**Background**

Offices want to file paper along a wall, where a deep cabinet would block the passage. We need a lateral file cabinet: drawers wider than they are deep, holding hanging folders. Two people carry it in, level it and fill it. It is used indoors at 10 to 35 °C.

**Goals**

- Hold at least 2.2 m of hanging files in total.
- Take letter, A4 and legal folders, which hang on bars 305, 330 and 381 mm apart and reach 238 mm below the bars' top edges.
- Carry 40 kg of paper in each drawer, hanging or standing on its floor, and 30 kg spread over the top.
- Open each drawer by at least 350 mm, with no more than 50 N when full.
- Let only one drawer open at a time, even if two are pulled together. One key locks them all. A barred or locked drawer moves no more than 6 mm.
- Survive a 200 N pull on a locked drawer without damage.
- With 40 kg in the open top drawer and the others empty, the righting moment is at least 1.3 times the tipping moment.
- Last 50,000 openings per drawer.

**Constraints**

- It stands in a bay 1000 mm wide and 560 mm deep, under a sill at 1150 mm.
- Floors are out of level by up to 20 mm.
- It can be screwed to wall studs at 406 mm centres.
- Net mass is no more than 75 kg.
- Volume is 20,000 a year.
- Factory cost, packed, is no more than 150 euros.

**Design reasoning**

**Fitting 2.2 m of files into the bay**

1. *Three drawers.* Walls, slides and their supports take 41 mm a side. Two drawers filling the 1000 mm bay would hold 2 x 918 mm = 1.84 m, which is too little. Four drawers under the sill, with 20 mm kept for levelling, get a pitch of (1150 - 20 - 79) / 4 = 263 mm. That leaves only about 20 mm over the folders for index tabs, and the fourth drawer adds mass and cost that 2.2 m of files don't need. Three drawers at a pitch of 307 mm, 820 mm wide inside, hold 2.46 m. The case is 902 mm wide and 1000 mm high, and leaves 98 mm of the bay for hands.

2. *Depth.* The 381 mm legal span leads to a drawer 408 mm deep inside. The interlock rails on each drawer must stay engaged for the whole stroke, and for the slides' full 400 mm if a stop gives way, so they end 474 mm behind the front face. The case is 502 mm deep.

**Carrying 40 kg on thin sheet**

3. *Case.* The cost aim points to DC01 sheet, blanked from coil and folded. Sides and back are 0.8 mm; at 1 mm they would add about 3 kg. Top and base are 1 mm. Two hat sections stiffen the top. Two 1.5 mm S355 channels under the base carry the glides.

4. *Slides.* A three-quarter-extension slide 400 mm long gives 300 mm of travel, short of 350. We buy full-extension ball slides, 400 mm long, with their stops set at 355 mm of travel and rated 75 kg a pair. Files and drawer weigh about 50 kg. Four 1.2 mm uprights hold the slides 8 mm inside the edges of the 19 mm front posts, so the drawers run out past them.

5. *Hanging bars.* Two S235 strips, 3 x 20 mm, cross each drawer. Each carries 200 N over 821 mm: 200 x 821 / 8 = 20.5 N m, over 200 mm³ = 103 MPa. The rear one lifts into another slot for A4 or legal, so no drawer needs a second set.

6. *Drawer floor.* Paper may also stand on the 0.7 mm floor. Ten beads, 2.4 mm deep and 76 mm apart, run front to back. Taken as a strip 76 mm wide under 40 N, a flat floor sees 40 x 408 / 8 = 2040 N mm over 6.2 mm³ = 329 MPa. The beads bring this to an estimated 55 MPa, with 2.4 mm of sag.

7. *Front.* A 1 mm sheet forms face and pull in one: a 16 mm lip, a groove with 24 mm of finger depth behind the hem, and a 36 degree slope. A 0.7 mm inner panel closes it and takes the pull to the drawer sides through riveted flanges.

**One drawer at a time, one key for all**

8. *Interlock.* On each side three flat bars stand end to end, with tabs that form a mouth at the two upper drawers and a single upper tab at the bottom one. An acetal rail on the drawer enters there, and its 30 degree ramp lifts the bars above by 10 mm. Their raised tabs stop higher drawers after 3 mm. The rail also lies 1.5 mm over the tab below, which a lower drawer would have to lift. That drawer stops after at most 1 + (1.5 + 0.2) / tan 30° = 3.9 mm. No bar can be up and down at once, so two drawers can't both come out.

9. *Two stacks or one.* A 200 N pull puts 100 N on each ramp, or 100 / tan 30° = 173 N upward without friction. At 11 mm lever, a tab 10 x 3 mm sees 1900 N mm / 15 mm³ = 127 MPa. One stack would see 253 MPa and hold, but at one end only. The slides float 0.8 mm sideways over their 400 mm, so the other end of a locked drawer could come 840 x 0.8 / 400 = 1.7 mm further, and 4.8 + 1.7 = 6.5 mm is more than the 6 mm allowed. We fit two. Play can still put the whole pull on one of them, where a 2.5 mm tab would see 366 MPa, above the yield of S355.

10. *Lock.* Separate catches for three drawers would add parts. The bars already hold every drawer if they can't rise, so the key shifts one flat rod 10 mm over both stacks. A top stiffener backs the rod. The bottom drawer has the most play: 1 + (1.5 + 0.3 + 0.4) / tan 30° = 4.8 mm. Raised bars block the rod, so the key can't lock while a drawer is open.

**Keeping the open cabinet on its feet**

11. *Tipping moment.* The front glides stand 30 mm behind the face; their channel just clears the front rail. Letter files in the open top drawer have their centre 183 mm ahead of the glides: 40 x 9.81 x 0.183 = 72 N m. The drawer itself, about 9.7 kg at 0.24 m, adds 23 N m.

12. *Counterweight.* The remaining 62 kg, centred an estimated 0.24 m behind the glides, gives 146 N m. Of this, a steel plate of 800 x 220 x 7 mm at the back gives 9.7 x 9.81 x 0.464 = 44 N m. Without it the cabinet reaches only 102 / 95 = 1.1. A case 560 mm deep without a plate gains only about 15 N m, and 117 / 95 = 1.2 is not enough.

13. *How heavy.* A plate about 5 kg lighter would still reach 1.3. It would leave only about 29 N of spare pull at the handle, less than the 50 N allowed for opening. The 9.7 kg plate leaves (146 - 95) / 0.96 = 53 N. The slides' full 400 mm of travel would add 49.7 x 9.81 x 0.045 = 22 N m to the tipping moment. To balance that takes 22 / (9.81 x 0.464) = 4.8 kg more plate, and the cabinet would weigh 78.7 kg against 75. So the slides stop at 355 mm.

14. *Floor and wall.* Four M8 glides are turned by a hex key through the base, with the bottom drawer out. Two holes in the back, 406 mm apart, take wall screws.

**Making 20,000 a year**

- Case sheets, uprights, stiffeners, channels, drawer sides, fronts and inner panels: blanked in dies, pierced where they have holes, then folded; only the back stays flat. Flanges stop short of corners, and holes stay clear of bends.
- Drawer pan: pierced and beaded on a turret press, where one bead tool serves all ten beads; then hemmed and folded.
- Interlock bars, lock rod and hanging bars: stamped from strip, zinc plated.
- Counterweight: laser cut, drilled, tapped and painted.
- Rails and rod clips: injection moulded in acetal, with draft and no undercuts.
- Guide screws: cold headed, thread rolled and plated.
- Bought: slides, lock, glides, weld nuts, rivet nuts, screws and rivets.
- Case, drawer bodies and fronts: powder coated after welding.

**Putting it together**

1. Weld nuts to channels, channels to base, uprights to sides and stiffeners to top. Join the case, weld and grind the top's front corners, and coat.
2. Weld each pan to its sides and each front to its inner panel. Coat.
3. Set the rivet nuts, screw in the glides and fix the counterweight.
4. Fit lock, retainer, rod and clips.
5. Hang the interlock bars from the bottom up on their guide screws, then fit the slides.
6. Rivet rails, slide members and fronts to the drawer bodies, and drop in the hanging bars.
7. Push the drawers in. Each rail's pointed tail lifts the tab above it.

**Check against the brief**

- Files: met, 2.46 m.
- Folders: met. All three spans have slots. Height is 243 mm at the bars' ends and about 240 mm at mid-span under load, against 238.
- 40 kg a drawer, 30 kg on top: calculated stresses are low; to be tested. Half the top's load on one stiffener of about 270 mm³ gives 147 x 890 / 8 / 270 = 61 MPa.
- Travel: met, 355 mm. The rear legal bar stays 75 mm behind the face, the rear A4 bar 24 mm, so these folders come out front end first.
- 50 N opening force: to be tested, also with the pull at one end.
- One drawer at a time, one key: met by geometry; movement is 3.9 mm barred and 4.8 mm locked at nominal sizes. Height errors from rail to rod may add only (6 - 4.8) x tan 30° = 0.7 mm, so their tolerances must be summed before release.
- 200 N on a locked drawer: to be tested. If play puts it all on one side, a tab reaches 2 x 1900 N mm / 15 mm³ = 253 MPa, below the yield of S355. At the top drawer the pull gives 200 x 0.96 = 192 N m, and an empty, closed cabinet resists with only 146 + 11 = 157 N m. It would tip, so it must be screwed to the wall.
- Stability: met by estimate, 146 / 95 = 1.5. Leaning on an open drawer can still tip the cabinet, so the wall screws must be fitted.
- 50,000 openings: to be tested.
- Bay and sill: met. It is 902 mm wide, 505 mm deep over the lock, and 1027 mm high with the glides fully out.
- Floor: met, 27 mm of adjustment.
- Wall studs: met.
- 10 to 35 °C: met. Acetal rails move 360 x 25 x 0.0001 = 0.9 mm against the steel, and their rivet slots allow 1 mm each way.
- Two carriers: met with the drawers out, (73.9 - 3 x 9.7) / 2 = 22 kg each.
- Mass: met by calculation at nominal thickness, 72.2 kg bare plus 16 m² x 0.07 mm x 1.5 g/cm³ = 1.7 kg of powder coat makes 73.9 kg, against 75. About 5 kg of this is the price of the spare pull. Drawer pans, drawer sides and inner panels are 0.7 mm thick; at 0.8 mm they would add 2.3 kg, and 76.2 kg is too much. Sheet 2% thicker would use up the 1.1 kg left, so the coil's tolerance must be fixed to suit. A coated cabinet must still be weighed and its spare pull measured.
- Cost: not costed; parts, work and packing must be priced against the 150 euros. Thin coil steel, a plain plate as ballast, one set of hanging bars and a lock that uses the interlock's bars serve it.

design.py (build123d, millimetres) builds the pieces and their assembly, and ends with product, the parts list, where each made piece names the folder of its shop programs. Its other words: bodies: what moves as one, the first standing still; joins: how the copies of a body hold; joints: a tree, each at 0 in the pose drawn; after: joints that move first; holds_by: the pair that keeps a setting, or hand, or load; stops: copies that meet at the end of a range; loops: pins that close a linkage; followers: pushed along until they touch; order: each copy with the way it comes from, and how far; show: about six seconds of the product at work; set: formed after fitting; comes_out: pulls right out; along: threaded on before the wire is fixed; carries: the load of its use; yearly: how many are made in a year; spec: the ratings, loads, sizes and flows of such a product; turn: leaves its place by turning; aside: pushed off its place meanwhile. Part 1 of 2:

FILE: design.py
"""Three-drawer steel lateral file cabinet with a drawer interlock and a central lock."""
from math import radians, tan

from build123d import *


# Sheet steel; the inside radius of every bend is one thickness, of a hem half of one
PANEL_T, BODY_T, DECK_T, FRAME_T, CHANNEL_T = 0.8, 0.7, 1, 1.2, 1.5  # BODY_T is for the drawer bodies and inner panels
RELIEF = 2.5  # thicknesses by which a flange stops short of a corner
HEM = 7

# Fasteners
M4, M4_CLEAR, M4_PITCH = 4, 4.5, 0.7
RIVET_D, RIVET_HOLE = 4, 4.3  # the powder coat closes a hole by 0.14
NUT_D, NUT_HEAD_D, NUT_HEAD_H, NUT_L, NUT_THREAD = 5.9, 6.9, 0.5, 10, 4.5  # M4 rivet nut with a reduced head
NUT_HOLE, NUT_SEAT = 6.15, 11  # its hole, 6 once coated, and the dimple that sinks its head under a slide

# Case: x = 0 in the middle, y = 0 on the front face
WIDTH, DEPTH, HEIGHT = 902, 502, 1000
FLOOR_GAP, POST, TOP_RAIL, BASE_RAIL, SEAM = 4, 19, 28, 44, 0.2
RETURN, REAR_FLANGE, TOP_FLANGE, SPOT_FLANGE = 14, 20, 18, 14
WALL_X, OPENING_X = WIDTH / 2 - PANEL_T, WIDTH / 2 - POST
BACK_Y, DECK_Z = DEPTH - 2 * PANEL_T, FLOOR_GAP + BASE_RAIL
STIFFENER_W, STIFFENER_H, STIFFENER_L, STIFFENER_Y = 38, 10.5, 890, (58, 290)
CHANNEL_W, CHANNEL_L = 26, 892
GLIDE_X, GLIDE_Y, ACCESS_D = (-415, 415), (30, 460), 14  # with the bottom drawer taken out, a hex key reaches each glide
GLIDE_M, GLIDE_STUD, GLIDE_D, GLIDE_H, GLIDE_AF = 8, 35, 30, 13, 14
GLIDE_PITCH, GLIDE_KEY = 1.25, 4
WELD_NUT_AF, WELD_NUT_H, WELD_NUT_PILOT = 14, 6.5, 10.5  # DIN 929 M8
CROWN_Z = GLIDE_H + WELD_NUT_H
WEIGHT_W, WEIGHT_H, WEIGHT_T = 800, 220, 7
WEIGHT_X, WEIGHT_Z, M5, M5_CLEAR = (-300, 300), 170, 5, 6.5  # its two screws
DIMPLE_D, DIMPLE_H = 14, 3  # these sink the screws' heads in the back
ANCHOR_D, ANCHOR_X, ANCHOR_Z = 6.5, (-203, 203), 960  # for two screws into wall studs at 16 inch centres
JIG_D, JIG_Y, JIG_Z = 6, 170, 15  # the welding jig pins each side to the base through this hole

# Drawer fronts: z = 0 at the lower edge of the front
GAP, FRONT_T, LIP, PULL_H, PULL_SLOPE = 3, 28, 16, 45, 36
PITCH = (HEIGHT - TOP_RAIL - DECK_Z - GAP) / 3
FRONT_X, FRONT_H = OPENING_X - GAP, PITCH - GAP
LEVELS = [DECK_Z + GAP + n * PITCH for n in range(3)]

# Slides and the uprights that carry them
SLIDE_L, SLIDE_H, STROKE = 400, 51, 355  # the slides' stops end the stroke; the interlock rails would serve all 400
SLIDE_SPACE = 13.2  # 13.06 once coated: the middle of the standard side space of 12.7 to 13.5, over which a slide floats
SLIDE_T, SLIDE_STEP, BALL_D, BALL_Z, BUMPER_L = 1.5, 8.2, 3.5, 8, 5
SLIDE_X, SLIDE_Y, SLIDE_Z = 424, 38, FRONT_H / 2
CASE_HOLES, DRAWER_HOLES = (37, 363), (35, 365)  # from the slide's front end
UPRIGHT_L, UPRIGHT_W, LEDGE_W, LEDGE_STEP = 880, 36, 28, 8
UPRIGHT_Y = [SLIDE_Y + y for y in CASE_HOLES]
LEDGE_X = SLIDE_X + LEDGE_STEP

# Drawer bodies
BODY_X, BODY_Y = SLIDE_X - SLIDE_SPACE, FRONT_T + BODY_T
BODY_Z, BODY_H, BODY_DEPTH, BODY_FLANGE, BACK_TOP = 10, 245, 408, 20, 160
BODY_TOP, BODY_END = BODY_Z + BODY_H, BODY_Y + BODY_DEPTH + 2 * BODY_T
FIXING_FLANGE, FIXING_Y, FIXING_Z = 18, 38, (45, 243)
FLOOR_RIVETS = [(x, BODY_Z + 12) for x in (-228, 0, 228)]  # these hang the floor's front flange on the inner panel
BEADS, BEAD_PITCH, BEAD_L, BEAD_W, BEAD_H = 10, 76, 375, 25, 2.4  # pressed down into the floor
HANGER_T, HANGER_H, HANGER_NECK, HANGER_NOTCH, HANGER_HOOK = 3, 20, 12, 4, 5
HANGER_Y, LETTER, A4, LEGAL = 49, 305, 330, 381  # standard spans of hanging folders

# Interlock: on each side three bars stand end to end. To come out, a drawer drives its rail between the tabs of two
# bars: it lifts those above, whose head tabs then bar the higher drawers, and holds down those below, which the
# lower drawers would have to lift. So two drawers never come out, even if they are pulled together.
RAIL_Z, RAIL_H, RAIL_W, RAIL_WEB, RAIL_WALL, RIB_T, RIB_PITCH = 85, 25, 12, 2.8, 2.5, 1.4, 30
LIFT, RAMP_ANGLE, BEAK, TAIL_DROP = 10, 30, 2, 15
RAMP_PLAY, FACE_PLAY, RAIL_PLAY = 1, 3, 1.5  # from the tabs to a rail's ramp, square face and underside
RAIL_RIVETS, RAIL_SLOT = [17 + 4 * n * RIB_PITCH for n in range(4)], 6  # the first locates the rail, the others stand in slots
BAR_W, BAR_T, BAR_R, BAR_PLAY, BAR_TRAVEL, TAB_W, TAB_L = 24, 3, 1, 0.2, 12, 10, 13
MOUTH = RAIL_H + RAIL_PLAY - LIFT  # between a head tab and the foot tab above it
BAR_X, BAR_Y, BAR_Z = LEDGE_X - BAR_PLAY - BAR_T, UPRIGHT_Y[0] - UPRIGHT_W / 2 - LEDGE_W / 2, RAIL_Z - LIFT - MOUTH / 2
RAIL_Y = BAR_Y + TAB_W / 2
GUIDE_HOLES, GUIDE_PITCH = 12, PITCH / 4  # an upright's row of holes serves both sides
GUIDE_Z = [[SLIDE_Z + k * GUIDE_PITCH for k in pair] for pair in ((-0.5, 2.5), (-0.5, 2.5), (-0.5, 1.5))]  # two screws a bar
DRAFT = 1
SHOULDER_D, SHOULDER_L, GUIDE_HEAD_D, GUIDE_HEAD_H, GUIDE_THREAD = 7, 3, 12, 2.5, NUT_HEAD_H + NUT_L
SOCKET_AF, SOCKET_DEPTH = 3, 2

# Lock: its pin shifts a flat rod over both stacks of bars, so that no drawer can lift them
LOCK_X, LOCK_Z, LOCK_HEAD_D, LOCK_HEAD_H, CORE_D = 410, HEIGHT - TOP_RAIL / 2, 22, 3, 13
LOCK_D, LOCK_FLATS, LOCK_L, LOCK_PLAY = 19, 16, 30, 0.4  # standard 19 mm cam lock hole with two flats
PLUG_D, KEYWAY = 11, (2.3, 6.8, 16)
PIN_D, PIN_L, THROW = 5, 5, 10
LOCK_GRIP, RETAINER_T, RETAINER_GROOVE = 1.2, 0.6, 14  # the grip takes the coated rail
ROD_T, ROD_H, ROD_R, ROD_Y, ROD_NOTCH = 2, 22, 1.5, 34.5, 8
ROD_PLAY, ROD_GAP = 0.3, 1.5  # its play in clips and fork and under the stiffener, and its gap over the bars
ROD_Z = HEIGHT - 2 * DECK_T - ROD_PLAY - ROD_H
CLIP_W, CLIP_WALL, CLIP_X = 16, 2.5, (-380, 380)
CLIP_Z = HEIGHT - DECK_T - STIFFENER_H

SIDES = (-1, 1)
UP, DOWN = (Align.CENTER, Align.CENTER, Align.MIN), (Align.CENTER, Align.CENTER, Align.MAX)


def folded(t, *points):
    """Section of a sheet that lies to the left of the line through the points."""
    face = [Vector(p) for p in points]
    left = [Vector(0, 0, 1).cross(b - a).normalized() for a, b in zip(face, face[1:])]
    back = [p + (m + n) * t / (1 + m.dot(n)) for p, m, n in zip(face, left[:1] + left, left + left[-1:])]
    with BuildSketch() as section:
        Polygon(*face, *reversed(back), align=None)
        for a, b, m, n in zip(face[1:], back[1:], left, left[1:]):
            outside, inside = (a, b) if m.cross(n).Z > 0 else (b, a)
            fillet(section.vertices().sort_by_distance(inside)[0], t)
            fillet(section.vertices().sort_by_distance(outside)[0], 2 * t)
    return section.sketch


def hem(t):
    """Section of an open hem: its fold at the origin, its two legs toward -y."""
    with BuildSketch() as section:
        with Locations((0, -1.5 * t)):
            for width, mode in ((3 * t, Mode.ADD), (t, Mode.SUBTRACT)):
                Circle(width / 2, mode=mode)
                Rectangle(width, HEM - 1.5 * t, align=(Align.CENTER, Align.MAX), mode=mode)
    return section.sketch


def hat(t, width, height):
    """Section of a hat channel: its crown on y = 0, its flanges at y = height."""
    half = [(width / 2, 0), (width / 2, height - t), (width / 2 + SPOT_FLANGE, height - t)]
    return folded(t, *[(-x, y) for x, y in reversed(half)], *half)


def dimples(t, d, h, hole, places):
    """Raises a pierced dimple from the sheet's face at each place, along the place's z."""
    with Locations(*places):
        Cone(d / 2 + h, d / 2, h, align=UP)
        with Locations((0, 0, -t)):
            Cone(d / 2 + h, d / 2, h, align=UP, mode=Mode.SUBTRACT)
            Cylinder(hole / 2, t + h, align=UP, mode=Mode.SUBTRACT)


def facing(point, z_dir, x_dir=(0, -1, 0)):
    return Plane(point, x_dir, z_dir).location


# ---- Case ----

def make_right_side():
    post_h = HEIGHT - TOP_RAIL - FLOOR_GAP
    with BuildPart() as side:
        with BuildSketch():
            add(folded(PANEL_T, (-POST, RETURN), (-POST, 0), (0, 0), (0, DEPTH), (-REAR_FLANGE, DEPTH)))
        extrude(amount=HEIGHT - FLOOR_GAP)
        with Locations((0, 0, post_h)):  # the post ends under the top rail
            Box(2 * POST, RETURN, TOP_RAIL, align=(Align.MAX, Align.MIN, Align.MIN), mode=Mode.SUBTRACT)
        with Locations((0, DECK_T, post_h + 1)):  # above a relief, the panel runs on to meet the rail
            Box(PANEL_T, RETURN, TOP_RAIL - 1, align=(Align.MAX, Align.MIN, Align.MIN))
        with Locations((0, RELIEF * PANEL_T, post_h)):
            Box(PANEL_T, RETURN, TOP_RAIL, align=(Align.MAX, Align.MIN, Align.MIN))
        with Locations(facing((0, JIG_Y, JIG_Z), (1, 0, 0))):
            Hole(JIG_D / 2)
    return side.part


def make_left_side():
    return mirror(make_right_side(), Plane.YZ)


def make_back():
    with BuildPart() as back:
        Box(2 * (WALL_X - PANEL_T), PANEL_T, HEIGHT - FLOOR_GAP, align=(Align.CENTER, Align.MIN, Align.MIN))
        dimples(PANEL_T, DIMPLE_D, DIMPLE_H, M5_CLEAR, [facing((x, 0, BASE_RAIL + WEIGHT_Z), (0, -1, 0), (1, 0, 0)) for x in WEIGHT_X])
        with Locations(*[facing((x, 0, ANCHOR_Z - FLOOR_GAP), (0, -1, 0), (1, 0, 0)) for x in ANCHOR_X]):
            Hole(ANCHOR_D / 2)
    return back.part


def make_top():  # its corner seams, which are welded and ground smooth, are drawn open
    short = RELIEF * DECK_T
    with BuildPart() as top:
        with BuildSketch(Plane.YZ):
            add(folded(DECK_T, (BACK_Y, -TOP_FLANGE), (BACK_Y, 0), (0, 0), (0, -TOP_RAIL / 2)))
        extrude(amount=WALL_X - short, both=True)
        with BuildSketch(Plane.YZ):  # lock rail
            add(folded(DECK_T, (0, -short), (0, -TOP_RAIL), (RETURN, -TOP_RAIL)))
        extrude(amount=WALL_X, both=True)
        with BuildSketch(Plane.XZ.offset(-short)):  # side flanges
            add(folded(DECK_T, (WALL_X, -TOP_FLANGE), (WALL_X, 0), (-WALL_X, 0), (-WALL_X, -TOP_FLANGE)))
        extrude(amount=2 * short - BACK_Y)
        with BuildSketch(Plane.XZ):  # lock hole
            with Locations((LOCK_X, LOCK_Z - HEIGHT)):
                Circle((LOCK_D + LOCK_PLAY) / 2)
                Rectangle(2 * LOCK_D, LOCK_FLATS + LOCK_PLAY, mode=Mode.INTERSECT)
        extrude(amount=-DECK_T, mode=Mode.SUBTRACT)
    return top.part


def make_top_stiffener():  # the front one's flange backs the lock rod
    with BuildPart() as stiffener:
        with BuildSketch(Plane.YZ):
            add(hat(DECK_T, STIFFENER_W, STIFFENER_H))
        extrude(amount=STIFFENER_L / 2, both=True)
        with Locations(*[(x, 0) for x in CLIP_X]):
            Hole(RIVET_HOLE / 2)
    return stiffener.part


def make_base():
    short, behind_post = RELIEF * DECK_T, RETURN + 1
    with BuildPart() as base:
        with BuildSketch(Plane.YZ):  # front rail, between the posts
            add(folded(DECK_T, (behind_post, 0), (0, 0), (0, -BASE_RAIL), (RETURN, -BASE_RAIL)))
        extrude(amount=OPENING_X - SEAM, both=True)
        with BuildSketch(Plane.YZ):  # deck and rear flange
            add(folded(DECK_T, (BACK_Y, -BASE_RAIL), (BACK_Y, 0), (behind_post, 0)))
        extrude(amount=WALL_X - short, both=True)
        with BuildSketch(Plane.XZ.offset(-behind_post)):  # side flanges
            add(folded(DECK_T, (WALL_X, -BASE_RAIL), (WALL_X, 0), (-WALL_X, 0), (-WALL_X, -BASE_RAIL)))
        extrude(amount=behind_post + short - BACK_Y)
        with Locations(*[(x, y) for x in GLIDE_X for y in GLIDE_Y]):
            Hole(ACCESS_D / 2, DECK_T)
        with Locations(facing((0, JIG_Y, JIG_Z - BASE_RAIL), (1, 0, 0))):
            Hole(JIG_D / 2)
    return base.part


def make_base_channel():
    t, height = CHANNEL_T, DECK_Z - DECK_T - CROWN_Z
    with BuildPart() as channel:
        with BuildSketch(Plane.YZ):
            add(hat(t, CHANNEL_W, height))
        extrude(amount=CHANNEL_L / 2, both=True)
        with Locations(*[(s * CHANNEL_L / 2, 0, height) for s in SIDES]):  # the front flange stops short of the posts
            Box(CHANNEL_L - 2 * (OPENING_X - t), 2 * CHANNEL_W, 2 * RELIEF * t, align=(Align.CENTER, Align.MAX, Align.CENTER), mode=Mode.SUBTRACT)
        with Locations(*[(x, 0) for x in GLIDE_X]):
            Hole(WELD_NUT_PILOT / 2)
    return channel.part


def make_upright():  # the slides lie on its crown, the bars on its ledge
    crown, ledge, half = SLIDE_X - WALL_X, LEDGE_X - WALL_X, UPRIGHT_W / 2
    front = -half - LEDGE_W
    with BuildPart() as upright:
        with BuildSketch():
            add(folded(FRAME_T, (-FRAME_T, half + SPOT_FLANGE), (-FRAME_T, half), (crown, half), (crown, -half),
                       (ledge, -half), (ledge, front), (-FRAME_T, front), (-FRAME_T, front - SPOT_FLANGE)))
        extrude(amount=UPRIGHT_L / 2, both=True)
        dimples(FRAME_T, NUT_SEAT, NUT_HEAD_H, NUT_HOLE, [facing((crown + FRAME_T, 0, z), (1, 0, 0)) for z in (-PITCH, 0, PITCH)])
        with Locations(facing((ledge, BAR_Y - UPRIGHT_Y[0], 0), (-1, 0, 0))), GridLocations(0, GUIDE_PITCH, 1, GUIDE_HOLES):
            Hole(NUT_HOLE / 2, FRAME_T)
    return upright.part


def make_counterweight():
    with BuildPart() as weight:
        with BuildSketch():
            RectangleRounded(WEIGHT_W, WEIGHT_H, WEIGHT_T, align=(Align.CENTER, Align.MIN))
            with Locations(*[(x, WEIGHT_Z) for x in WEIGHT_X]):
                Circle(M5 / 2, mode=Mode.SUBTRACT)
        extrude(amount=WEIGHT_T)
    return weight.part


# ---- Drawer ----

def make_drawer_front():
    t, knee, edge = DECK_T, FRONT_H - PULL_H, FRONT_X - RELIEF * DECK_T
    groove = FRONT_T - t
    with BuildPart() as front:
        with BuildSketch(Plane.YZ):  # lip, groove, slope, face and bottom flange
            add(folded(t, (t, FRONT_H - LIP + 2 * t), (t, FRONT_H - t), (groove, FRONT_H - t),
                       (groove, knee + groove * tan(radians(PULL_SLOPE))), (0, knee), (0, 0), (BODY_Y + SPOT_FLANGE, 0)))
            with Locations((1.5 * t, FRONT_H - LIP)):
                add(hem(t), rotation=180)
        extrude(amount=FRONT_X, both=True)
        with BuildSketch(Plane.XY.offset(knee - 1.25 * t)):  # room for the side flanges, with a relief under the slope
            with Locations(*[(s * FRONT_X, 0) for s in SIDES]):
                Rectangle(2 * (FRONT_X - edge), 4 * FRONT_T)
        extrude(amount=-knee, mode=Mode.SUBTRACT)
        with BuildSketch(Plane.XY.offset(RELIEF * t)):
            add(folded(t, (-FRONT_X, FRONT_T), (-FRONT_X, 0), (FRONT_X, 0), (FRONT_X, FRONT_T)))
        extrude(amount=knee - 2 * RELIEF * t)
    return front.part


def make_inner_panel():  # its side flanges carry the pull on the front into the drawer's sides
    t, half, edge = BODY_T, BODY_X - BODY_T, FRONT_T + FIXING_FLANGE
    flange_z, top = BODY_Z + BODY_FLANGE + 1, FRONT_H - 2 * DECK_T
    with BuildPart() as panel:
        with BuildSketch(Plane.YZ):
            add(folded(t, (FRONT_T, top), (FRONT_T, DECK_T), (BODY_Y + SPOT_FLANGE, DECK_T)))
        extrude(amount=half - RELIEF * t, both=True)
        with BuildSketch(Plane.XY.offset(flange_z)):
            add(folded(t, (-half, edge), (-half, FRONT_T), (half, FRONT_T), (half, edge)))
        extrude(amount=top - flange_z)
        fillet(panel.edges().filter_by(Axis.X).group_by(Axis.Y)[-1].group_by(Axis.Z)[-1], 2 / 3 * FIXING_FLANGE)
        with Locations(*[facing((0, FIXING_Y, z), (1, 0, 0)) for z in FIXING_Z]):
            Hole(RIVET_HOLE / 2)
        with Locations(*[facing((x, BODY_Y, z), (0, 1, 0), (1, 0, 0)) for x, z in FLOOR_RIVETS]):
            Hole(RIVET_HOLE / 2)
    return panel.part


def make_drawer_pan():  # bottom and back in one
    t, floor, rear = BODY_T, BODY_Z + BODY_T, BODY_END - BODY_T
    with BuildPart() as pan:
        with BuildSketch(Plane.YZ):
            add(folded(t, (BODY_Y, BODY_Z + BODY_FLANGE), (BODY_Y, floor), (rear, floor), (rear, BACK_TOP - HEM / 2)))
            with Locations((rear - 1.5 * t, BACK_TOP)):
                add(hem(t))
        extrude(amount=BODY_X - RELIEF * t, both=True)
        for z, mode in ((floor, Mode.ADD), (floor + t, Mode.SUBTRACT)):  # beads
            with BuildSketch(Plane.XY.offset(z)):
                with Locations((0, (BODY_Y + rear) / 2)), GridLocations(BEAD_PITCH, 0, BEADS, 1):
                    SlotOverall(BEAD_L + 2 * BEAD_H, BEAD_W + 2 * BEAD_H, rotation=90)
            extrude(amount=-BEAD_H, taper=45, mode=mode)
        with Locations(*[facing((x, BODY_Y, z), (0, -1, 0), (1, 0, 0)) for x, z in FLOOR_RIVETS]):
            Hole(RIVET_HOLE / 2, t)
    return pan.part


def make_right_drawer_side():
    t, short = BODY_T, RELIEF * BODY_T
    with BuildPart() as side:
        with BuildSketch(Plane.XZ.offset(short - BODY_END)):  # bottom flange, wall and hem
            add(folded(t, (-BODY_FLANGE, BODY_Z), (0, BODY_Z), (0, BODY_TOP - HEM / 2)))
            with Locations((t / 2, BODY_TOP)):
                add(hem(t))
        extrude(amount=BODY_END - BODY_Y - short - t)
        with BuildSketch(Plane.XY.offset(BODY_Z + short)):  # rear flange
            add(folded(t, (0, BODY_END - 2 * short), (0, BODY_END), (-BODY_FLANGE, BODY_END)))
        extrude(amount=BACK_TOP - BODY_Z - 2 * short)
        with Locations(*[(0, HANGER_Y + span, BODY_TOP) for span in (0, LETTER, A4, LEGAL)]):  # slots for the hanging bars
            Box(BODY_FLANGE, HANGER_T + 0.4, 2 * HANGER_NECK, mode=Mode.SUBTRACT)
        with BuildSketch(Plane.YZ):  # rivet holes for the front, the slide and the rail
            with Locations(*[(FIXING_Y, z) for z in FIXING_Z], *[(SLIDE_Y + y, SLIDE_Z) for y in DRAWER_HOLES],
                           *[(RAIL_Y + y, RAIL_Z - RAIL_H / 2) for y in RAIL_RIVETS]):
                Circle(RIVET_HOLE / 2)
        extrude(amount=-t, mode=Mode.SUBTRACT)
    return side.part


def make_left_drawer_side():
    return mirror(make_right_drawer_side(), Plane.YZ)


def make_hanging_bar():
    seat = BODY_X - BODY_T / 2
    with BuildPart() as bar:
        with BuildSketch() as outline:
            Rectangle(2 * (seat + HANGER_NOTCH / 2 + HANGER_HOOK), HANGER_H, align=(Align.CENTER, Align.MAX))
            with Locations(*[(s * seat, -HANGER_NECK) for s in SIDES]):
                Rectangle(HANGER_NOTCH, HANGER_H, align=(Align.CENTER, Align.MAX), mode=Mode.SUBTRACT)
            fillet(outline.vertices(), HANGER_T / 2)
        extrude(amount=HANGER_T / 2, both=True)
    return bar.part


# ---- Interlock and lock ----

def rail_outline():
    """A rail from the side: x runs rearward from the tabs, and y = 0 is its top."""
    slope = tan(radians(RAMP_ANGLE))
    beak, tail = -LIFT - (BEAK + RAMP_PLAY) * slope, SLIDE_L + TAIL_DROP / slope
    with BuildSketch() as outline:
        Polygon((RAMP_PLAY + LIFT / slope, 0), (-BEAK, beak),  # the ramp lifts a foot tab
                (FACE_PLAY, beak - (BEAK + FACE_PLAY) * slope), (FACE_PLAY, -RAIL_H),  # the square face meets a raised head tab
                (tail - (RAIL_H - TAIL_DROP) / slope, -RAIL_H), (tail, -TAIL_DROP), (SLIDE_L, 0),  # the tail parts the tabs as a drawer is put in
                align=None)
    return outline.sketch

def rail_pockets():
    with BuildPart() as pockets:
        with BuildSketch() as cells:
            add(rail_outline())
            offset(amount=-RAIL_WALL, kind=Kind.INTERSECTION)
            with Locations(*[(x + RIB_PITCH / 2, 0) for x in range(RAIL_RIVETS[0], SLIDE_L, RIB_PITCH)]):
                Rectangle(RIB_T, 2 * RAIL_H, mode=Mode.SUBTRACT)
            fillet(cells.vertices(), RAIL_WALL / 3)
        extrude(amount=RAIL_WEB - RAIL_W, taper=DRAFT)
        fillet(pockets.edges().group_by(Axis.Z)[0], RAIL_WALL / 5)
    return pockets.part


def make_right_rail():  # a ribbed trough, its web riveted to the drawer's side
    with BuildPart() as rail:
        with BuildSketch() as rim:
            add(rail_outline())
            fillet(rim.vertices(), RAIL_WALL / 2)
        extrude(amount=-RAIL_W, taper=DRAFT)
        add(rail_pockets(), mode=Mode.SUBTRACT)
        with BuildSketch():
            with Locations((RAIL_RIVETS[0], -RAIL_H / 2)):
                Circle(RIVET_HOLE / 2)
            with Locations(*[(x, -RAIL_H / 2) for x in RAIL_RIVETS[1:]]):
                SlotOverall(RAIL_SLOT, RIVET_HOLE)
        extrude(amount=-RAIL_W, mode=Mode.SUBTRACT)
    return rail.part


def make_left_rail():
    return mirror(make_right_rail(), Plane.YZ)

def stack_bar(length, guides, tabs):
    """A bar with a tab folded out at each place in tabs; the prongs beside a tab meet those of the next bar."""
    t = BAR_T
    with BuildPart() as tab:
        with BuildSketch(Plane.YZ):
            add(folded(t, (0, TAB_L), (0, -t), (4 * t, -t)))
        extrude(amount=TAB_W / 2, both=True)
    with BuildPart() as bar:
        with BuildSketch():
            RectangleRounded(BAR_W, length, BAR_R, align=(Align.CENTER, Align.MIN))
            with Locations(*[(0, z - BAR_Z - BAR_TRAVEL / 2) for z in guides]):  # guide slots; their ends stop the bar
                SlotOverall(SHOULDER_D + BAR_TRAVEL, SHOULDER_D + 0.4, rotation=90, mode=Mode.SUBTRACT)
            with Locations(*tabs), Locations((0, 2 * t)):  # notch and bend reliefs
                Rectangle(TAB_W + 2 * t, MOUTH, align=(Align.CENTER, Align.MAX), mode=Mode.SUBTRACT)
                with GridLocations(TAB_W + t, 0, 2, 1):
                    Circle(t / 2, mode=Mode.SUBTRACT)
        extrude(amount=-t)
        with Locations(*tabs):
            add(tab.part)
    return bar.part


def make_interlock_bar():  # it reaches from one drawer's rail to the next
    return stack_bar(PITCH - BAR_PLAY, GUIDE_Z[0], [Pos(0, MOUTH / 2), Pos(0, PITCH - MOUTH / 2) * Rot(Z=180)])


def make_lock_bar():  # it reaches from the top drawer's rail to the lock rod
    return stack_bar(ROD_Z - ROD_GAP - LEVELS[2] - BAR_Z, GUIDE_Z[2], [Pos(0, MOUTH / 2)])


def make_guide_screw():
    with BuildPart() as screw:
        Cylinder(M4 / 2, GUIDE_THREAD, align=DOWN)
        Cylinder(SHOULDER_D / 2, SHOULDER_L, align=UP)
        with Locations((0, 0, SHOULDER_L)):
            Cylinder(GUIDE_HEAD_D / 2, GUIDE_HEAD_H, align=UP)
        fillet(screw.edges().group_by(Axis.Z)[-1], GUIDE_HEAD_H / 2)
        with BuildSketch(Plane.XY.offset(SHOULDER_L + GUIDE_HEAD_H)):
            RegularPolygon(SOCKET_AF / 2, 6, major_radius=False)
        extrude(amount=-SOCKET_DEPTH, mode=Mode.SUBTRACT)
    return screw.part


def make_lock_rod():  # unlocked, the bars rise in its notch and past its end; raised, they stop it and the key
    bar = BAR_X + BAR_T / 2
    with BuildPart() as rod:
        with BuildSketch() as outline:
            with Locations((bar - ROD_NOTCH / 2, 0)):
                Rectangle(2 * bar + THROW, ROD_H, align=(Align.MAX, Align.MIN))
            with Locations((-bar, 0)):
                Rectangle(ROD_NOTCH, 2 * BAR_TRAVEL, mode=Mode.SUBTRACT)
            with Locations((LOCK_X - THROW / 2, LOCK_Z - PIN_D / 2 - 1 - ROD_Z)):  # fork for the lock's pin
                Rectangle(PIN_D + ROD_PLAY, ROD_H, align=(Align.CENTER, Align.MIN), mode=Mode.SUBTRACT)
            fillet(outline.vertices(), ROD_R)
        extrude(amount=ROD_T / 2, both=True)
    return rod.part


def make_rod_clip():
    reach, bottom = STIFFENER_Y[0] - ROD_Y, (ROD_T + ROD_PLAY) / 2 + CLIP_WALL
    depth, lean = CLIP_Z - ROD_Z + CLIP_WALL, tan(radians(DRAFT))
    half = bottom + depth * lean
    root = (half - CLIP_WALL * lean, -CLIP_WALL)
    with BuildPart() as clip:
        with BuildSketch(Plane.YZ) as side:  # cradle and foot
            Polygon((-half, 0), (-bottom, -depth), (bottom, -depth), root, (reach + CLIP_W, -CLIP_WALL), (reach + CLIP_W, 0), align=None)
            fillet(side.vertices().sort_by_distance(root)[0], CLIP_WALL / 3)
            fillet(side.vertices().group_by(Axis.Y)[0], CLIP_WALL)
        extrude(amount=CLIP_W, both=True)
        with BuildSketch():
            with Locations((0, reach + CLIP_W / 2)):
                RectangleRounded(CLIP_W, 2 * (reach + CLIP_W), CLIP_WALL, align=(Align.CENTER, Align.MAX))
        extrude(amount=-2 * depth, taper=DRAFT, mode=Mode.INTERSECT)
        add(rod_groove(CLIP_W), mode=Mode.SUBTRACT)
        with Locations((0, reach)):
            Hole(RIVET_HOLE / 2)
    return clip.part


def rod_groove(length):
    sag = CLIP_Z - ROD_Z
    with BuildPart() as groove:
        with BuildSketch(Plane.YZ):
            Trapezoid(ROD_T + ROD_PLAY + 2 * sag * tan(radians(DRAFT)), sag, 90 - DRAFT, rotation=180, align=(Align.CENTER, Align.MIN))
        extrude(amount=length, both=True)
    return groove.part


# ---- Bought parts ----

def make_lock_barrel():
    with BuildPart() as barrel:
        Cylinder(LOCK_D / 2, LOCK_L, align=DOWN)
        Box(LOCK_D, LOCK_FLATS, 2 * LOCK_L, mode=Mode.INTERSECT)
        Cylinder(LOCK_HEAD_D / 2, LOCK_HEAD_H, align=UP)
        fillet(barrel.edges().group_by(Axis.Z)[-1], LOCK_HEAD_H - 0.5)
        with Locations(*[(0, s * (RETAINER_GROOVE / 2 + 1), -LOCK_GRIP) for s in SIDES]):
            Box(LOCK_D, 2, RETAINER_T, align=DOWN, mode=Mode.SUBTRACT)
        with Locations((0, 0, LOCK_HEAD_H)):
            CounterBoreHole(PLUG_D / 2 + 0.05, CORE_D / 2 + 0.05, LOCK_HEAD_H)
    return barrel.part


def make_lock_plug():  # the key comes out both locked and unlocked
    with BuildPart() as plug:
        with Locations((0, 0, LOCK_HEAD_H)):
            Cylinder(PLUG_D / 2, LOCK_HEAD_H + LOCK_L + 0.2, align=DOWN)
            Cylinder(CORE_D / 2, LOCK_HEAD_H, align=DOWN)
            Box(*KEYWAY, align=DOWN, mode=Mode.SUBTRACT)
        with Locations((0, 0, -LOCK_L - 0.2)):  # disc and offset drive pin
            Cylinder((THROW + PIN_D + 1) / 2, 2, align=DOWN)
            with Locations((-THROW / 2, 0)):
                Cylinder(PIN_D / 2, PIN_L + 2, align=DOWN)
    return plug.part


def make_lock_retainer():
    with BuildPart() as retainer:
        with BuildSketch():
            RectangleRounded(LOCK_D + 12, LOCK_HEAD_D, 2)
            with Locations((-LOCK_D / 2, 0)):
                Rectangle(2 * LOCK_D, RETAINER_GROOVE, align=(Align.MIN, Align.CENTER), mode=Mode.SUBTRACT)
        extrude(amount=-RETAINER_T)
    return retainer.part


def slide_section(member, web, lip, turned):
    """Section of the outer (0), middle (1) or inner (2) member of a slide."""
    height = SLIDE_H - member * SLIDE_STEP
    with BuildSketch() as section:
        with Locations((0, (web + lip) / 2)):
            RectangleRounded(height, abs(lip - web), SLIDE_T / 2)
            Rectangle(height - 2 * SLIDE_T, abs(lip - web) - 2 * SLIDE_T, mode=Mode.SUBTRACT)
        with Locations((0, lip)):
            Rectangle(height - 2 * SLIDE_T - 2 * turned, 2 * SLIDE_T, mode=Mode.SUBTRACT)
    return section.sketch


def ball_rows(member):
    return Locations(*[(s * (SLIDE_H - (member + 0.5) * SLIDE_STEP - SLIDE_T) / 2, BALL_Z) for s in SIDES])


def make_outer_member():
    with BuildPart() as member:
        with BuildSketch(Plane.YZ):
            add(slide_section(0, 0, SLIDE_SPACE - 1, SLIDE_T))
            with ball_rows(0):
                Circle(BALL_D / 2 + 0.05, mode=Mode.SUBTRACT)
        extrude(amount=-SLIDE_L)
        with Locations((-SLIDE_L, 0, 0)):  # rear stop
            Box(SLIDE_T, SLIDE_H / 3, SLIDE_SPACE - 1, align=(Align.MIN, Align.CENTER, Align.MIN))
        with Locations(*[(-x, 0) for x in CASE_HOLES]):
            Hole(M4_CLEAR / 2)
    return member.part


def make_middle_member():
    with BuildPart() as member:
        with BuildSketch(Plane.YZ):
            add(slide_section(1, 4, SLIDE_SPACE - 0.5, SLIDE_T))
        extrude(amount=SLIDE_T + BUMPER_L - SLIDE_L)
        for row, start in ((0, 0.52), (1, 0.04)):  # the caged balls, as bars
            with BuildSketch(Plane.YZ.offset(-start * SLIDE_L)):
                with ball_rows(row):
                    Circle(BALL_D / 2)
            extrude(amount=-0.44 * SLIDE_L)
        with Locations(*[(-x, 0) for x in CASE_HOLES]):
            Hole(5)
    return member.part


def make_inner_member():
    with BuildPart() as member:
        with BuildSketch(Plane.YZ):
            add(slide_section(2, SLIDE_SPACE, 6, 0))
            with ball_rows(1):
                Circle(BALL_D / 2 + 0.05, mode=Mode.SUBTRACT)
        extrude(amount=SLIDE_T + BUMPER_L - SLIDE_L)
        with Locations(*[(-x, 0) for x in DRAWER_HOLES]):
            Hole(M4_CLEAR / 2)
    return member.part


def make_slide_bumper():
    with BuildPart() as bumper:
        with Locations((SLIDE_T - SLIDE_L, 0, SLIDE_T)):
            Box(BUMPER_L, SLIDE_H / 3, SLIDE_SPACE - SLIDE_T - 0.5, align=(Align.MIN, Align.CENTER, Align.MIN))
    return bumper.part


def make_glide_stud():
    with BuildPart() as stud:
        with Locations((0, 0, GLIDE_STUD)):
            Cylinder(GLIDE_M / 2, GLIDE_STUD + GLIDE_H - 3, align=DOWN)
        chamfer(stud.edges().sort_by(Axis.Z)[-1], 0.75)
        with BuildSketch(Plane.XY.offset(GLIDE_STUD)):
            RegularPolygon(GLIDE_KEY / 2, 6, major_radius=False)
        extrude(amount=-GLIDE_KEY, mode=Mode.SUBTRACT)
    return stud.part


def make_glide_foot():
    with BuildPart() as foot:
        with Locations((0, 0, -GLIDE_H)):
            Cylinder(GLIDE_D / 2, 5, align=UP)
        fillet(foot.edges().sort_by(Axis.Z)[-1], 2)
        with BuildSketch():
            RegularPolygon(GLIDE_AF / 2, 6, major_radius=False)
        extrude(amount=-GLIDE_H)
        Cylinder(GLIDE_M / 2, GLIDE_H - 3, align=DOWN, mode=Mode.SUBTRACT)
    return foot.part


def make_weld_nut():
    with BuildPart() as nut:
        with BuildSketch():
            RegularPolygon(WELD_NUT_AF / 2, 6, major_radius=False)
        extrude(amount=-WELD_NUT_H)
        Cylinder(WELD_NUT_PILOT / 2 - 0.1, 0.8, align=UP)
        Hole(GLIDE_M / 2)
    return nut.part


def make_rivet_nut():  # drawn as sold, before its neck is folded, and without its knurl
    with BuildPart() as nut:
        Cylinder(NUT_HEAD_D / 2, NUT_HEAD_H, align=UP)
        Cylinder(NUT_D / 2, NUT_L, align=DOWN)
        with Locations((0, 0, NUT_HEAD_H)):
            CounterBoreHole(M4 / 2, 4.7 / 2, NUT_HEAD_H + NUT_L - NUT_THREAD)
    return nut.part


def make_rivet(grip, head_d, head_h, end_d, end_h):  # drawn as set, and solid
    with BuildPart() as rivet:
        Cylinder(head_d / 2, head_h, align=UP)
        Cylinder(RIVET_D / 2, grip, align=DOWN)
        with Locations((0, 0, -grip)):
            Cylinder(end_d / 2, end_h, align=DOWN)
        ends = rivet.edges().filter_by(GeomType.CIRCLE).sort_by(Axis.Z)
        fillet([ends[0], ends[-1]], 0.75 * min(head_h, end_h))
    return rivet.part


def make_tubular_rivet(grip):
    return make_rivet(grip, 7, 1.2, 6, 1)


def make_blind_rivet(grip):
    return make_rivet(grip, 8.4, 1.7, 5.8, 5.6)


def make_screw(d=M4, length=12, key=2.5):  # ISO 7380 button head
    head_r, head_h, end_r = 0.95 * d, 0.55 * d, 0.39 * d
    with BuildPart() as screw:
        with BuildSketch(Plane.XZ):
            with BuildLine():
                Polyline((end_r, head_h), (0, head_h), (0, -length), (end_r, -length), (d / 2, d / 8 - length), (d / 2, 0), (head_r, 0), (head_r, d / 12))
                RadiusArc((head_r, d / 12), (end_r, head_h), -1.1 * d)
            make_face()
        revolve(axis=Axis.Z)
        with BuildSketch(Plane.XY.offset(head_h)):
            RegularPolygon(key / 2, 6, major_radius=False)
        extrude(amount=-d / 3, mode=Mode.SUBTRACT)
    return screw.part


if __name__ == "__main__":
    stiffener, channel, upright = make_top_stiffener(), make_base_channel(), make_upright()
    front, panel, pan, hanger = make_drawer_front(), make_inner_panel(), make_drawer_pan(), make_hanging_bar()
    left_side, right_side = make_left_drawer_side(), make_right_drawer_side()
    left_rail, right_rail, interlock_bar, lock_bar = make_left_rail(), make_right_rail(), make_interlock_bar(), make_lock_bar()
    guide, clip, screw = make_guide_screw(), make_rod_clip(), make_screw()
    outer, middle, inner, bumper = make_outer_member(), make_middle_member(), make_inner_member(), make_slide_bumper()
    glide_stud, glide_foot, weld_nut, weight_screw = make_glide_stud(), make_glide_foot(), make_weld_nut(), make_screw(M5, 10, 3)
    slide_rivet, rail_rivet = make_tubular_rivet(BODY_T + SLIDE_T), make_tubular_rivet(RAIL_WEB + BODY_T)
    front_rivet, clip_rivet, rivet_nut = make_blind_rivet(2 * BODY_T), make_blind_rivet(CLIP_WALL + DECK_T), make_rivet_nut()

    def on_side(s, x, y, z):
        """A place on the left (-1) or right (1) side, with z toward the middle of the case and y up."""
        return facing((s * x, y, z), (-s, 0, 0), (0, -s, 0))

    def forward(x, y, z):
        return Pos(x, y, z) * Rot(90, 0, 0)

    corners = [Pos(x, y) for y in GLIDE_Y for x in GLIDE_X]
    drawers = [Pos(0, 0, z) for z in LEVELS]
    slides = [facing((s * SLIDE_X, SLIDE_Y, z + SLIDE_Z), (-s, 0, 0)) for z in LEVELS for s in SIDES]
    guides = [on_side(s, LEDGE_X, BAR_Y, level + z) for s in SIDES for level, pair in zip(LEVELS, GUIDE_Z) for z in pair]
    assembly = Compound(children=[
        Pos(0, 0, DECK_Z) * make_base(),  # Base-1
        Pos(-WIDTH / 2, 0, FLOOR_GAP) * make_left_side(),  # Left side-1
        Pos(WIDTH / 2, 0, FLOOR_GAP) * make_right_side(),  # Right side-1
        Pos(0, BACK_Y, FLOOR_GAP) * make_back(),  # Back-1
        Pos(0, 0, HEIGHT) * make_top(),  # Top-1
        *[Pos(0, y, CLIP_Z) * stiffener for y in STIFFENER_Y],  # Top stiffener
        *[Pos(0, y, CROWN_Z) * channel for y in GLIDE_Y],  # Base channel
        *[Pos(s * WALL_X, y, LEVELS[1] + SLIDE_Z) * Rot(0, 90 - 90 * s, 0) * upright for s in SIDES for y in UPRIGHT_Y],  # Upright
        *[at * Pos(0, 0, CROWN_Z) * weld_nut for at in corners],  # Weld nut
        *[at * Pos(0, 0, GLIDE_H) * glide_stud for at in corners],  # Glide stud
        *[at * Pos(0, 0, GLIDE_H) * glide_foot for at in corners],  # Glide foot
        forward(0, BACK_Y - DIMPLE_H, DECK_Z) * make_counterweight(),  # Counterweight-1
        *[Pos(x, BACK_Y - DIMPLE_H + PANEL_T, DECK_Z + WEIGHT_Z) * Rot(-90, 0, 0) * weight_screw for x in WEIGHT_X],  # Weight screw
        forward(LOCK_X, 0, LOCK_Z) * make_lock_barrel(),  # Lock barrel-1
        forward(LOCK_X, 0, LOCK_Z) * make_lock_plug(),  # Lock plug-1
        forward(LOCK_X, LOCK_GRIP, LOCK_Z) * make_lock_retainer(),  # Lock retainer-1
        forward(0, ROD_Y, ROD_Z) * make_lock_rod(),  # Lock rod-1
        *[Pos(x, ROD_Y, CLIP_Z) * clip for x in CLIP_X],  # Rod clip
        *[Pos(x, STIFFENER_Y[0], CLIP_Z - CLIP_WALL) * Rot(180, 0, 0) * clip_rivet for x in CLIP_X],  # Clip rivet
        *[on_side(s, BAR_X, BAR_Y, z + BAR_Z) * interlock_bar for s in SIDES for z in LEVELS[:2]],  # Interlock bar
        *[on_side(s, BAR_X, BAR_Y, LEVELS[2] + BAR_Z) * lock_bar for s in SIDES],  # Lock bar
        *[at * rivet_nut for at in guides],  # Guide nut
        *[at * Pos(0, 0, NUT_HEAD_H) * guide for at in guides],  # Guide screw
        *[at * Pos(-x, 0, -NUT_HEAD_H) * rivet_nut for at in slides for x in CASE_HOLES],  # Slide nut
        *[at * outer for at in slides],  # Slide outer member
        *[at * bumper for at in slides],  # Slide bumper
        *[at * middle for at in slides],  # Slide middle member
        *[at * inner for at in slides],  # Slide inner member
        *[at * Pos(-x, 0, SLIDE_T) * screw for at in slides for x in CASE_HOLES],  # Case screw
        *[at * Pos(-x, 0, SLIDE_SPACE + BODY_T) * slide_rivet for at in slides for x in DRAWER_HOLES],  # Slide rivet
        *[at * front for at in drawers],  # Drawer front
        *[at * panel for at in drawers],  # Inner panel
        *[at * pan for at in drawers],  # Drawer pan
        *[at * Pos(-BODY_X, 0) * left_side for at in drawers],  # Left drawer side
        *[at * Pos(BODY_X, 0) * right_side for at in drawers],  # Right drawer side
        *[at * on_side(1, -BODY_X - RAIL_W, RAIL_Y, RAIL_Z) * left_rail for at in drawers],  # Left rail
        *[at * on_side(-1, -BODY_X - RAIL_W, RAIL_Y, RAIL_Z) * right_rail for at in drawers],  # Right rail
        *[at * on_side(-s, -BODY_X - RAIL_WEB, RAIL_Y + y, RAIL_Z - RAIL_H / 2) * rail_rivet for at in drawers for s in SIDES for y in RAIL_RIVETS],  # Rail rivet
        *[at * on_side(-s, -BODY_X, FIXING_Y, z) * front_rivet for at in drawers for s in SIDES for z in FIXING_Z],  # Front rivet
        *[at * Pos(x, BODY_Y + BODY_T, z) * Rot(-90, 0, 0) * front_rivet for at in drawers for x, z in FLOOR_RIVETS],  # Floor rivet
        *[at * forward(0, HANGER_Y + span, BODY_TOP) * hanger for at in drawers for span in (0, LETTER)],  # Hanging bar
    ])


# ---- Product ----

STEEL, GREY, ZINC = "steel DC01", "#c4c4bf paint", "zinc steel"
STRONG = "structural steel S355"
SLIDE = "lateral-file ball-bearing drawer slide 51 x 400, full extension with stop at 355, hold-in detent, release lever, 75 kg a pair"
LOCK = "file cabinet cam lock 19 x 30, half turn, offset drive pin, spring retainer, 2 keys"  # the keys are not drawn
GLIDE = "cabinet levelling glide M8 x 35, base 30, 4 mm hexagon socket in the stud's tip, 100 kg"
NAMES = ("bottom", "middle", "top")
HANDS = ((0, "Left", -1), (1, "Right", 1))
ABOVE, BELOW, AHEAD, BEHIND = [0, 0, 1], [0, 0, -1], [0, -1, 0], [0, 1, 0]
CASE_SHEETS = ("Base", "Left side", "Right side", "Back", "Top", "Top stiffener", "Upright")
RAILS = ("Left rail", "Right rail")
DRAWER_SHEETS = ("Drawer pan", "Left drawer side", "Right drawer side", "Drawer front", "Inner panel")


def one(piece, n):
    return f"{piece}-{n + 1}"


def copies(piece, count, group=0):
    """The names of one group of so many copies: copies("Pin", 2, 1) is Pin-3 and Pin-4."""
    return [one(piece, group * count + n) for n in range(count)]


def stack(k):
    """The bars of the left (0) or right (1) side, from the bottom up."""
    return [*copies("Interlock bar", 2, k), one("Lock bar", k)]


def made(names, material, finish, **more):
    return {name: {"folder": name.lower().replace(" ", "_"), "material": material, "finish": finish, **more} for name in names}


def thread(male, d, pitch, start, end):
    return [{"male": male, "d": d, "pitch": pitch, "from": [0, 0, start], "to": [0, 0, end]}]


def put(names, way, travel=30):
    return {"put": names, "from": way, "travel": travel}


def drawer_copies(n):
    return [*[one(piece, n) for piece in DRAWER_SHEETS + RAILS], *copies("Rail rivet", 8, n), *copies("Floor rivet", 3, n),
            *[name for piece in ("Slide inner member", "Hanging bar") for name in copies(piece, 2, n)],
            *[name for piece in ("Slide rivet", "Front rivet") for name in copies(piece, 4, n)]]


def drawer_steps(n):
    steps = [{"put": [one("Drawer pan", n)]}, *[put([one(f"{hand} drawer side", n)], [s, 0, 0], 40) for _, hand, s in HANDS]]
    for k, hand, s in HANDS:  # after coating
        steps += [put([one(f"{hand} rail", n)], [s, 0, 0]), put(copies("Rail rivet", 4, 2 * n + k), [s, 0, 0]),
                  put([one("Slide inner member", 2 * n + k)], [s, 0, 0]), put(copies("Slide rivet", 2, 2 * n + k), [-s, 0, 0])]
    return [*steps, {"group": f"{NAMES[n]} front", "steps": [{"put": [one("Drawer front", n)]}, put([one("Inner panel", n)], BEHIND)]},
            put([f"@{NAMES[n]} front"], AHEAD), *[put(copies("Front rivet", 2, 2 * n + k), [s, 0, 0]) for k, _, s in HANDS],
            put(copies("Floor rivet", 3, n), BEHIND), put(copies("Hanging bar", 2, n), ABOVE)]


product = {
    "name": "Three-drawer lateral file cabinet",
    "yearly": 20000,

    "pieces": {
        **made([*CASE_SHEETS, *DRAWER_SHEETS], STEEL, GREY),
        **made(["Base channel"], STRONG, GREY),
        **made(["Counterweight"], "mild steel S235", "black paint"),
        **made(["Hanging bar", "Lock rod"], "mild steel S235", ZINC),
        **made(["Interlock bar", "Lock bar"], STRONG, ZINC),
        **made(["Guide screw"], "cold-heading steel C10C", ZINC, threads=thread(True, M4, M4_PITCH, -M4_PITCH, -GUIDE_THREAD)),
        **made([*RAILS, "Rod clip"], "acetal (POM)", "black plastic"),
        "Slide outer member": {"bought": SLIDE, "material": ZINC, "finish": ZINC, "grams": 320},
        "Slide middle member": {"bought": SLIDE, "material": ZINC, "finish": ZINC, "grams": 290},
        "Slide inner member": {"bought": SLIDE, "material": ZINC, "finish": ZINC, "grams": 200},
        "Slide bumper": {"bought": SLIDE, "material": "rubber CR", "finish": "black rubber", "grams": 1},
        "Lock barrel": {"bought": LOCK, "material": "zinc die-cast", "finish": "chrome", "grams": 35},
        "Lock plug": {"bought": LOCK, "material": "zinc die-cast", "finish": "blackened steel", "grams": 26},
        "Lock retainer": {"bought": LOCK, "material": "spring steel", "finish": ZINC, "grams": 2},
        "Glide stud": {"bought": GLIDE, "material": ZINC, "finish": ZINC, "grams": 15, "threads": thread(True, GLIDE_M, GLIDE_PITCH, 0, GLIDE_STUD)},
        "Glide foot": {"bought": GLIDE, "material": "pa6", "finish": "black plastic", "grams": 4},
        "Weld nut": {"bought": "hexagon weld nut M8, DIN 929, plain steel", "material": "mild steel S235", "finish": GREY, "grams": 6,
                     "threads": thread(False, GLIDE_M, GLIDE_PITCH, -WELD_NUT_H, 0.8)},
        # these screws and the guide screws are fitted with thread locker, which is not listed
        "Weight screw": {"bought": "ISO7380 M5x10", "finish": ZINC},
        "Case screw": {"bought": "ISO7380 M4x12", "finish": ZINC},
        **{name: {"bought": "blind rivet nut M4, reduced head, sheet 0.5-3, steel", "material": ZINC, "finish": ZINC, "grams": 1.1,
                  "threads": thread(False, M4, M4_PITCH, NUT_THREAD - NUT_L, -NUT_L)} for name in ("Guide nut", "Slide nut")},
        **{name: {"bought": rivet, "material": ZINC, "finish": ZINC, "grams": grams, "set": True} for name, rivet, grams in (
            ("Slide rivet", "semi-tubular rivet 4 x 5, oval head, steel, grips 2.6", 0.6),
            ("Rail rivet", "semi-tubular rivet 4 x 6, oval head, steel, grips 3.6", 0.7),
            ("Front rivet", "steel blind rivet 4 x 6, dome, zinc steel, grip 1 to 2.5", 1.1),
            ("Floor rivet", "steel blind rivet 4 x 6, dome, zinc steel, grip 1 to 2.5", 1.1),
            ("Clip rivet", "steel blind rivet 4 x 8, dome, zinc steel, grip 2.5 to 4.5", 1.3))},
    },
    "bodies": {
        "case": ["Base-1"],
        **{f"glide {n + 1}": [one("Glide stud", n), one("Glide foot", n)] for n in range(4)},
        "plug": ["Lock plug-1"],
        "rod": ["Lock rod-1"],
        **{f"{name} {hand.lower()} bar": [bar] for k, hand, _ in HANDS for name, bar in zip(NAMES, stack(k))},
        **{f"{name} {hand.lower()} slide": [one("Slide middle member", 2 * n + k)] for n, name in enumerate(NAMES) for k, hand, _ in HANDS},
        **{f"{name} drawer": drawer_copies(n) for n, name in enumerate(NAMES)},
    },
    "joins": [
        # spot welds; the top's front corners and the base rail's ends are arc welded too
        *[[pan, wall, "weld"] for pan in ("Base-1", "Top-1") for wall in ("Left side-1", "Right side-1", "Back-1")],
        *[["Back-1", f"{hand} side-1", "weld"] for _, hand, _ in HANDS],
        *[[upright, f"{hand} side-1", "weld"] for k, hand, _ in HANDS for upright in copies("Upright", 2, k)],
        *[[stiffener, "Top-1", "weld"] for stiffener in copies("Top stiffener", 2)],
        *[[channel, "Base-1", "weld"] for channel in copies("Base channel", 2)],
        *[[one("Drawer pan", n), one(f"{hand} drawer side", n), "weld"] for n in range(3) for _, hand, _ in HANDS],
        *[[one("Inner panel", n), one("Drawer front", n), "weld"] for n in range(3)],
        # projection welds
        *[[one("Weld nut", n), one("Base channel", n // 2), "weld"] for n in range(4)],
        # a rivet nut's neck is folded behind the sheet, and a rivet's end is rolled over or swollen
        *[[one("Guide nut", n), one("Upright", n // 6 * 2), "crimp"] for n in range(12)],
        *[[one("Slide nut", n), one("Upright", n % 4), "crimp"] for n in range(12)],
        *[[rivet, "Top stiffener-1", "stake"] for rivet in copies("Clip rivet", 2)],
        *[[rivet, under, "stake"] for n in range(3) for k, hand, _ in HANDS
          for kind, count, under in (("Slide", 2, one("Slide inner member", 2 * n + k)), ("Front", 2, one("Inner panel", n)),
                                     ("Rail", 4, one(f"{hand} drawer side", n)))
          for rivet in copies(f"{kind} rivet", count, 2 * n + k)],
        *[[rivet, one("Inner panel", n), "stake"] for n in range(3) for rivet in copies("Floor rivet", 3, n)],
        # the hanging bars lift out of their slots
        *[[one("Hanging bar", n), one(f"{hand} drawer side", n // 2), "rests"] for n in range(6) for _, hand, _ in HANDS],
    ],
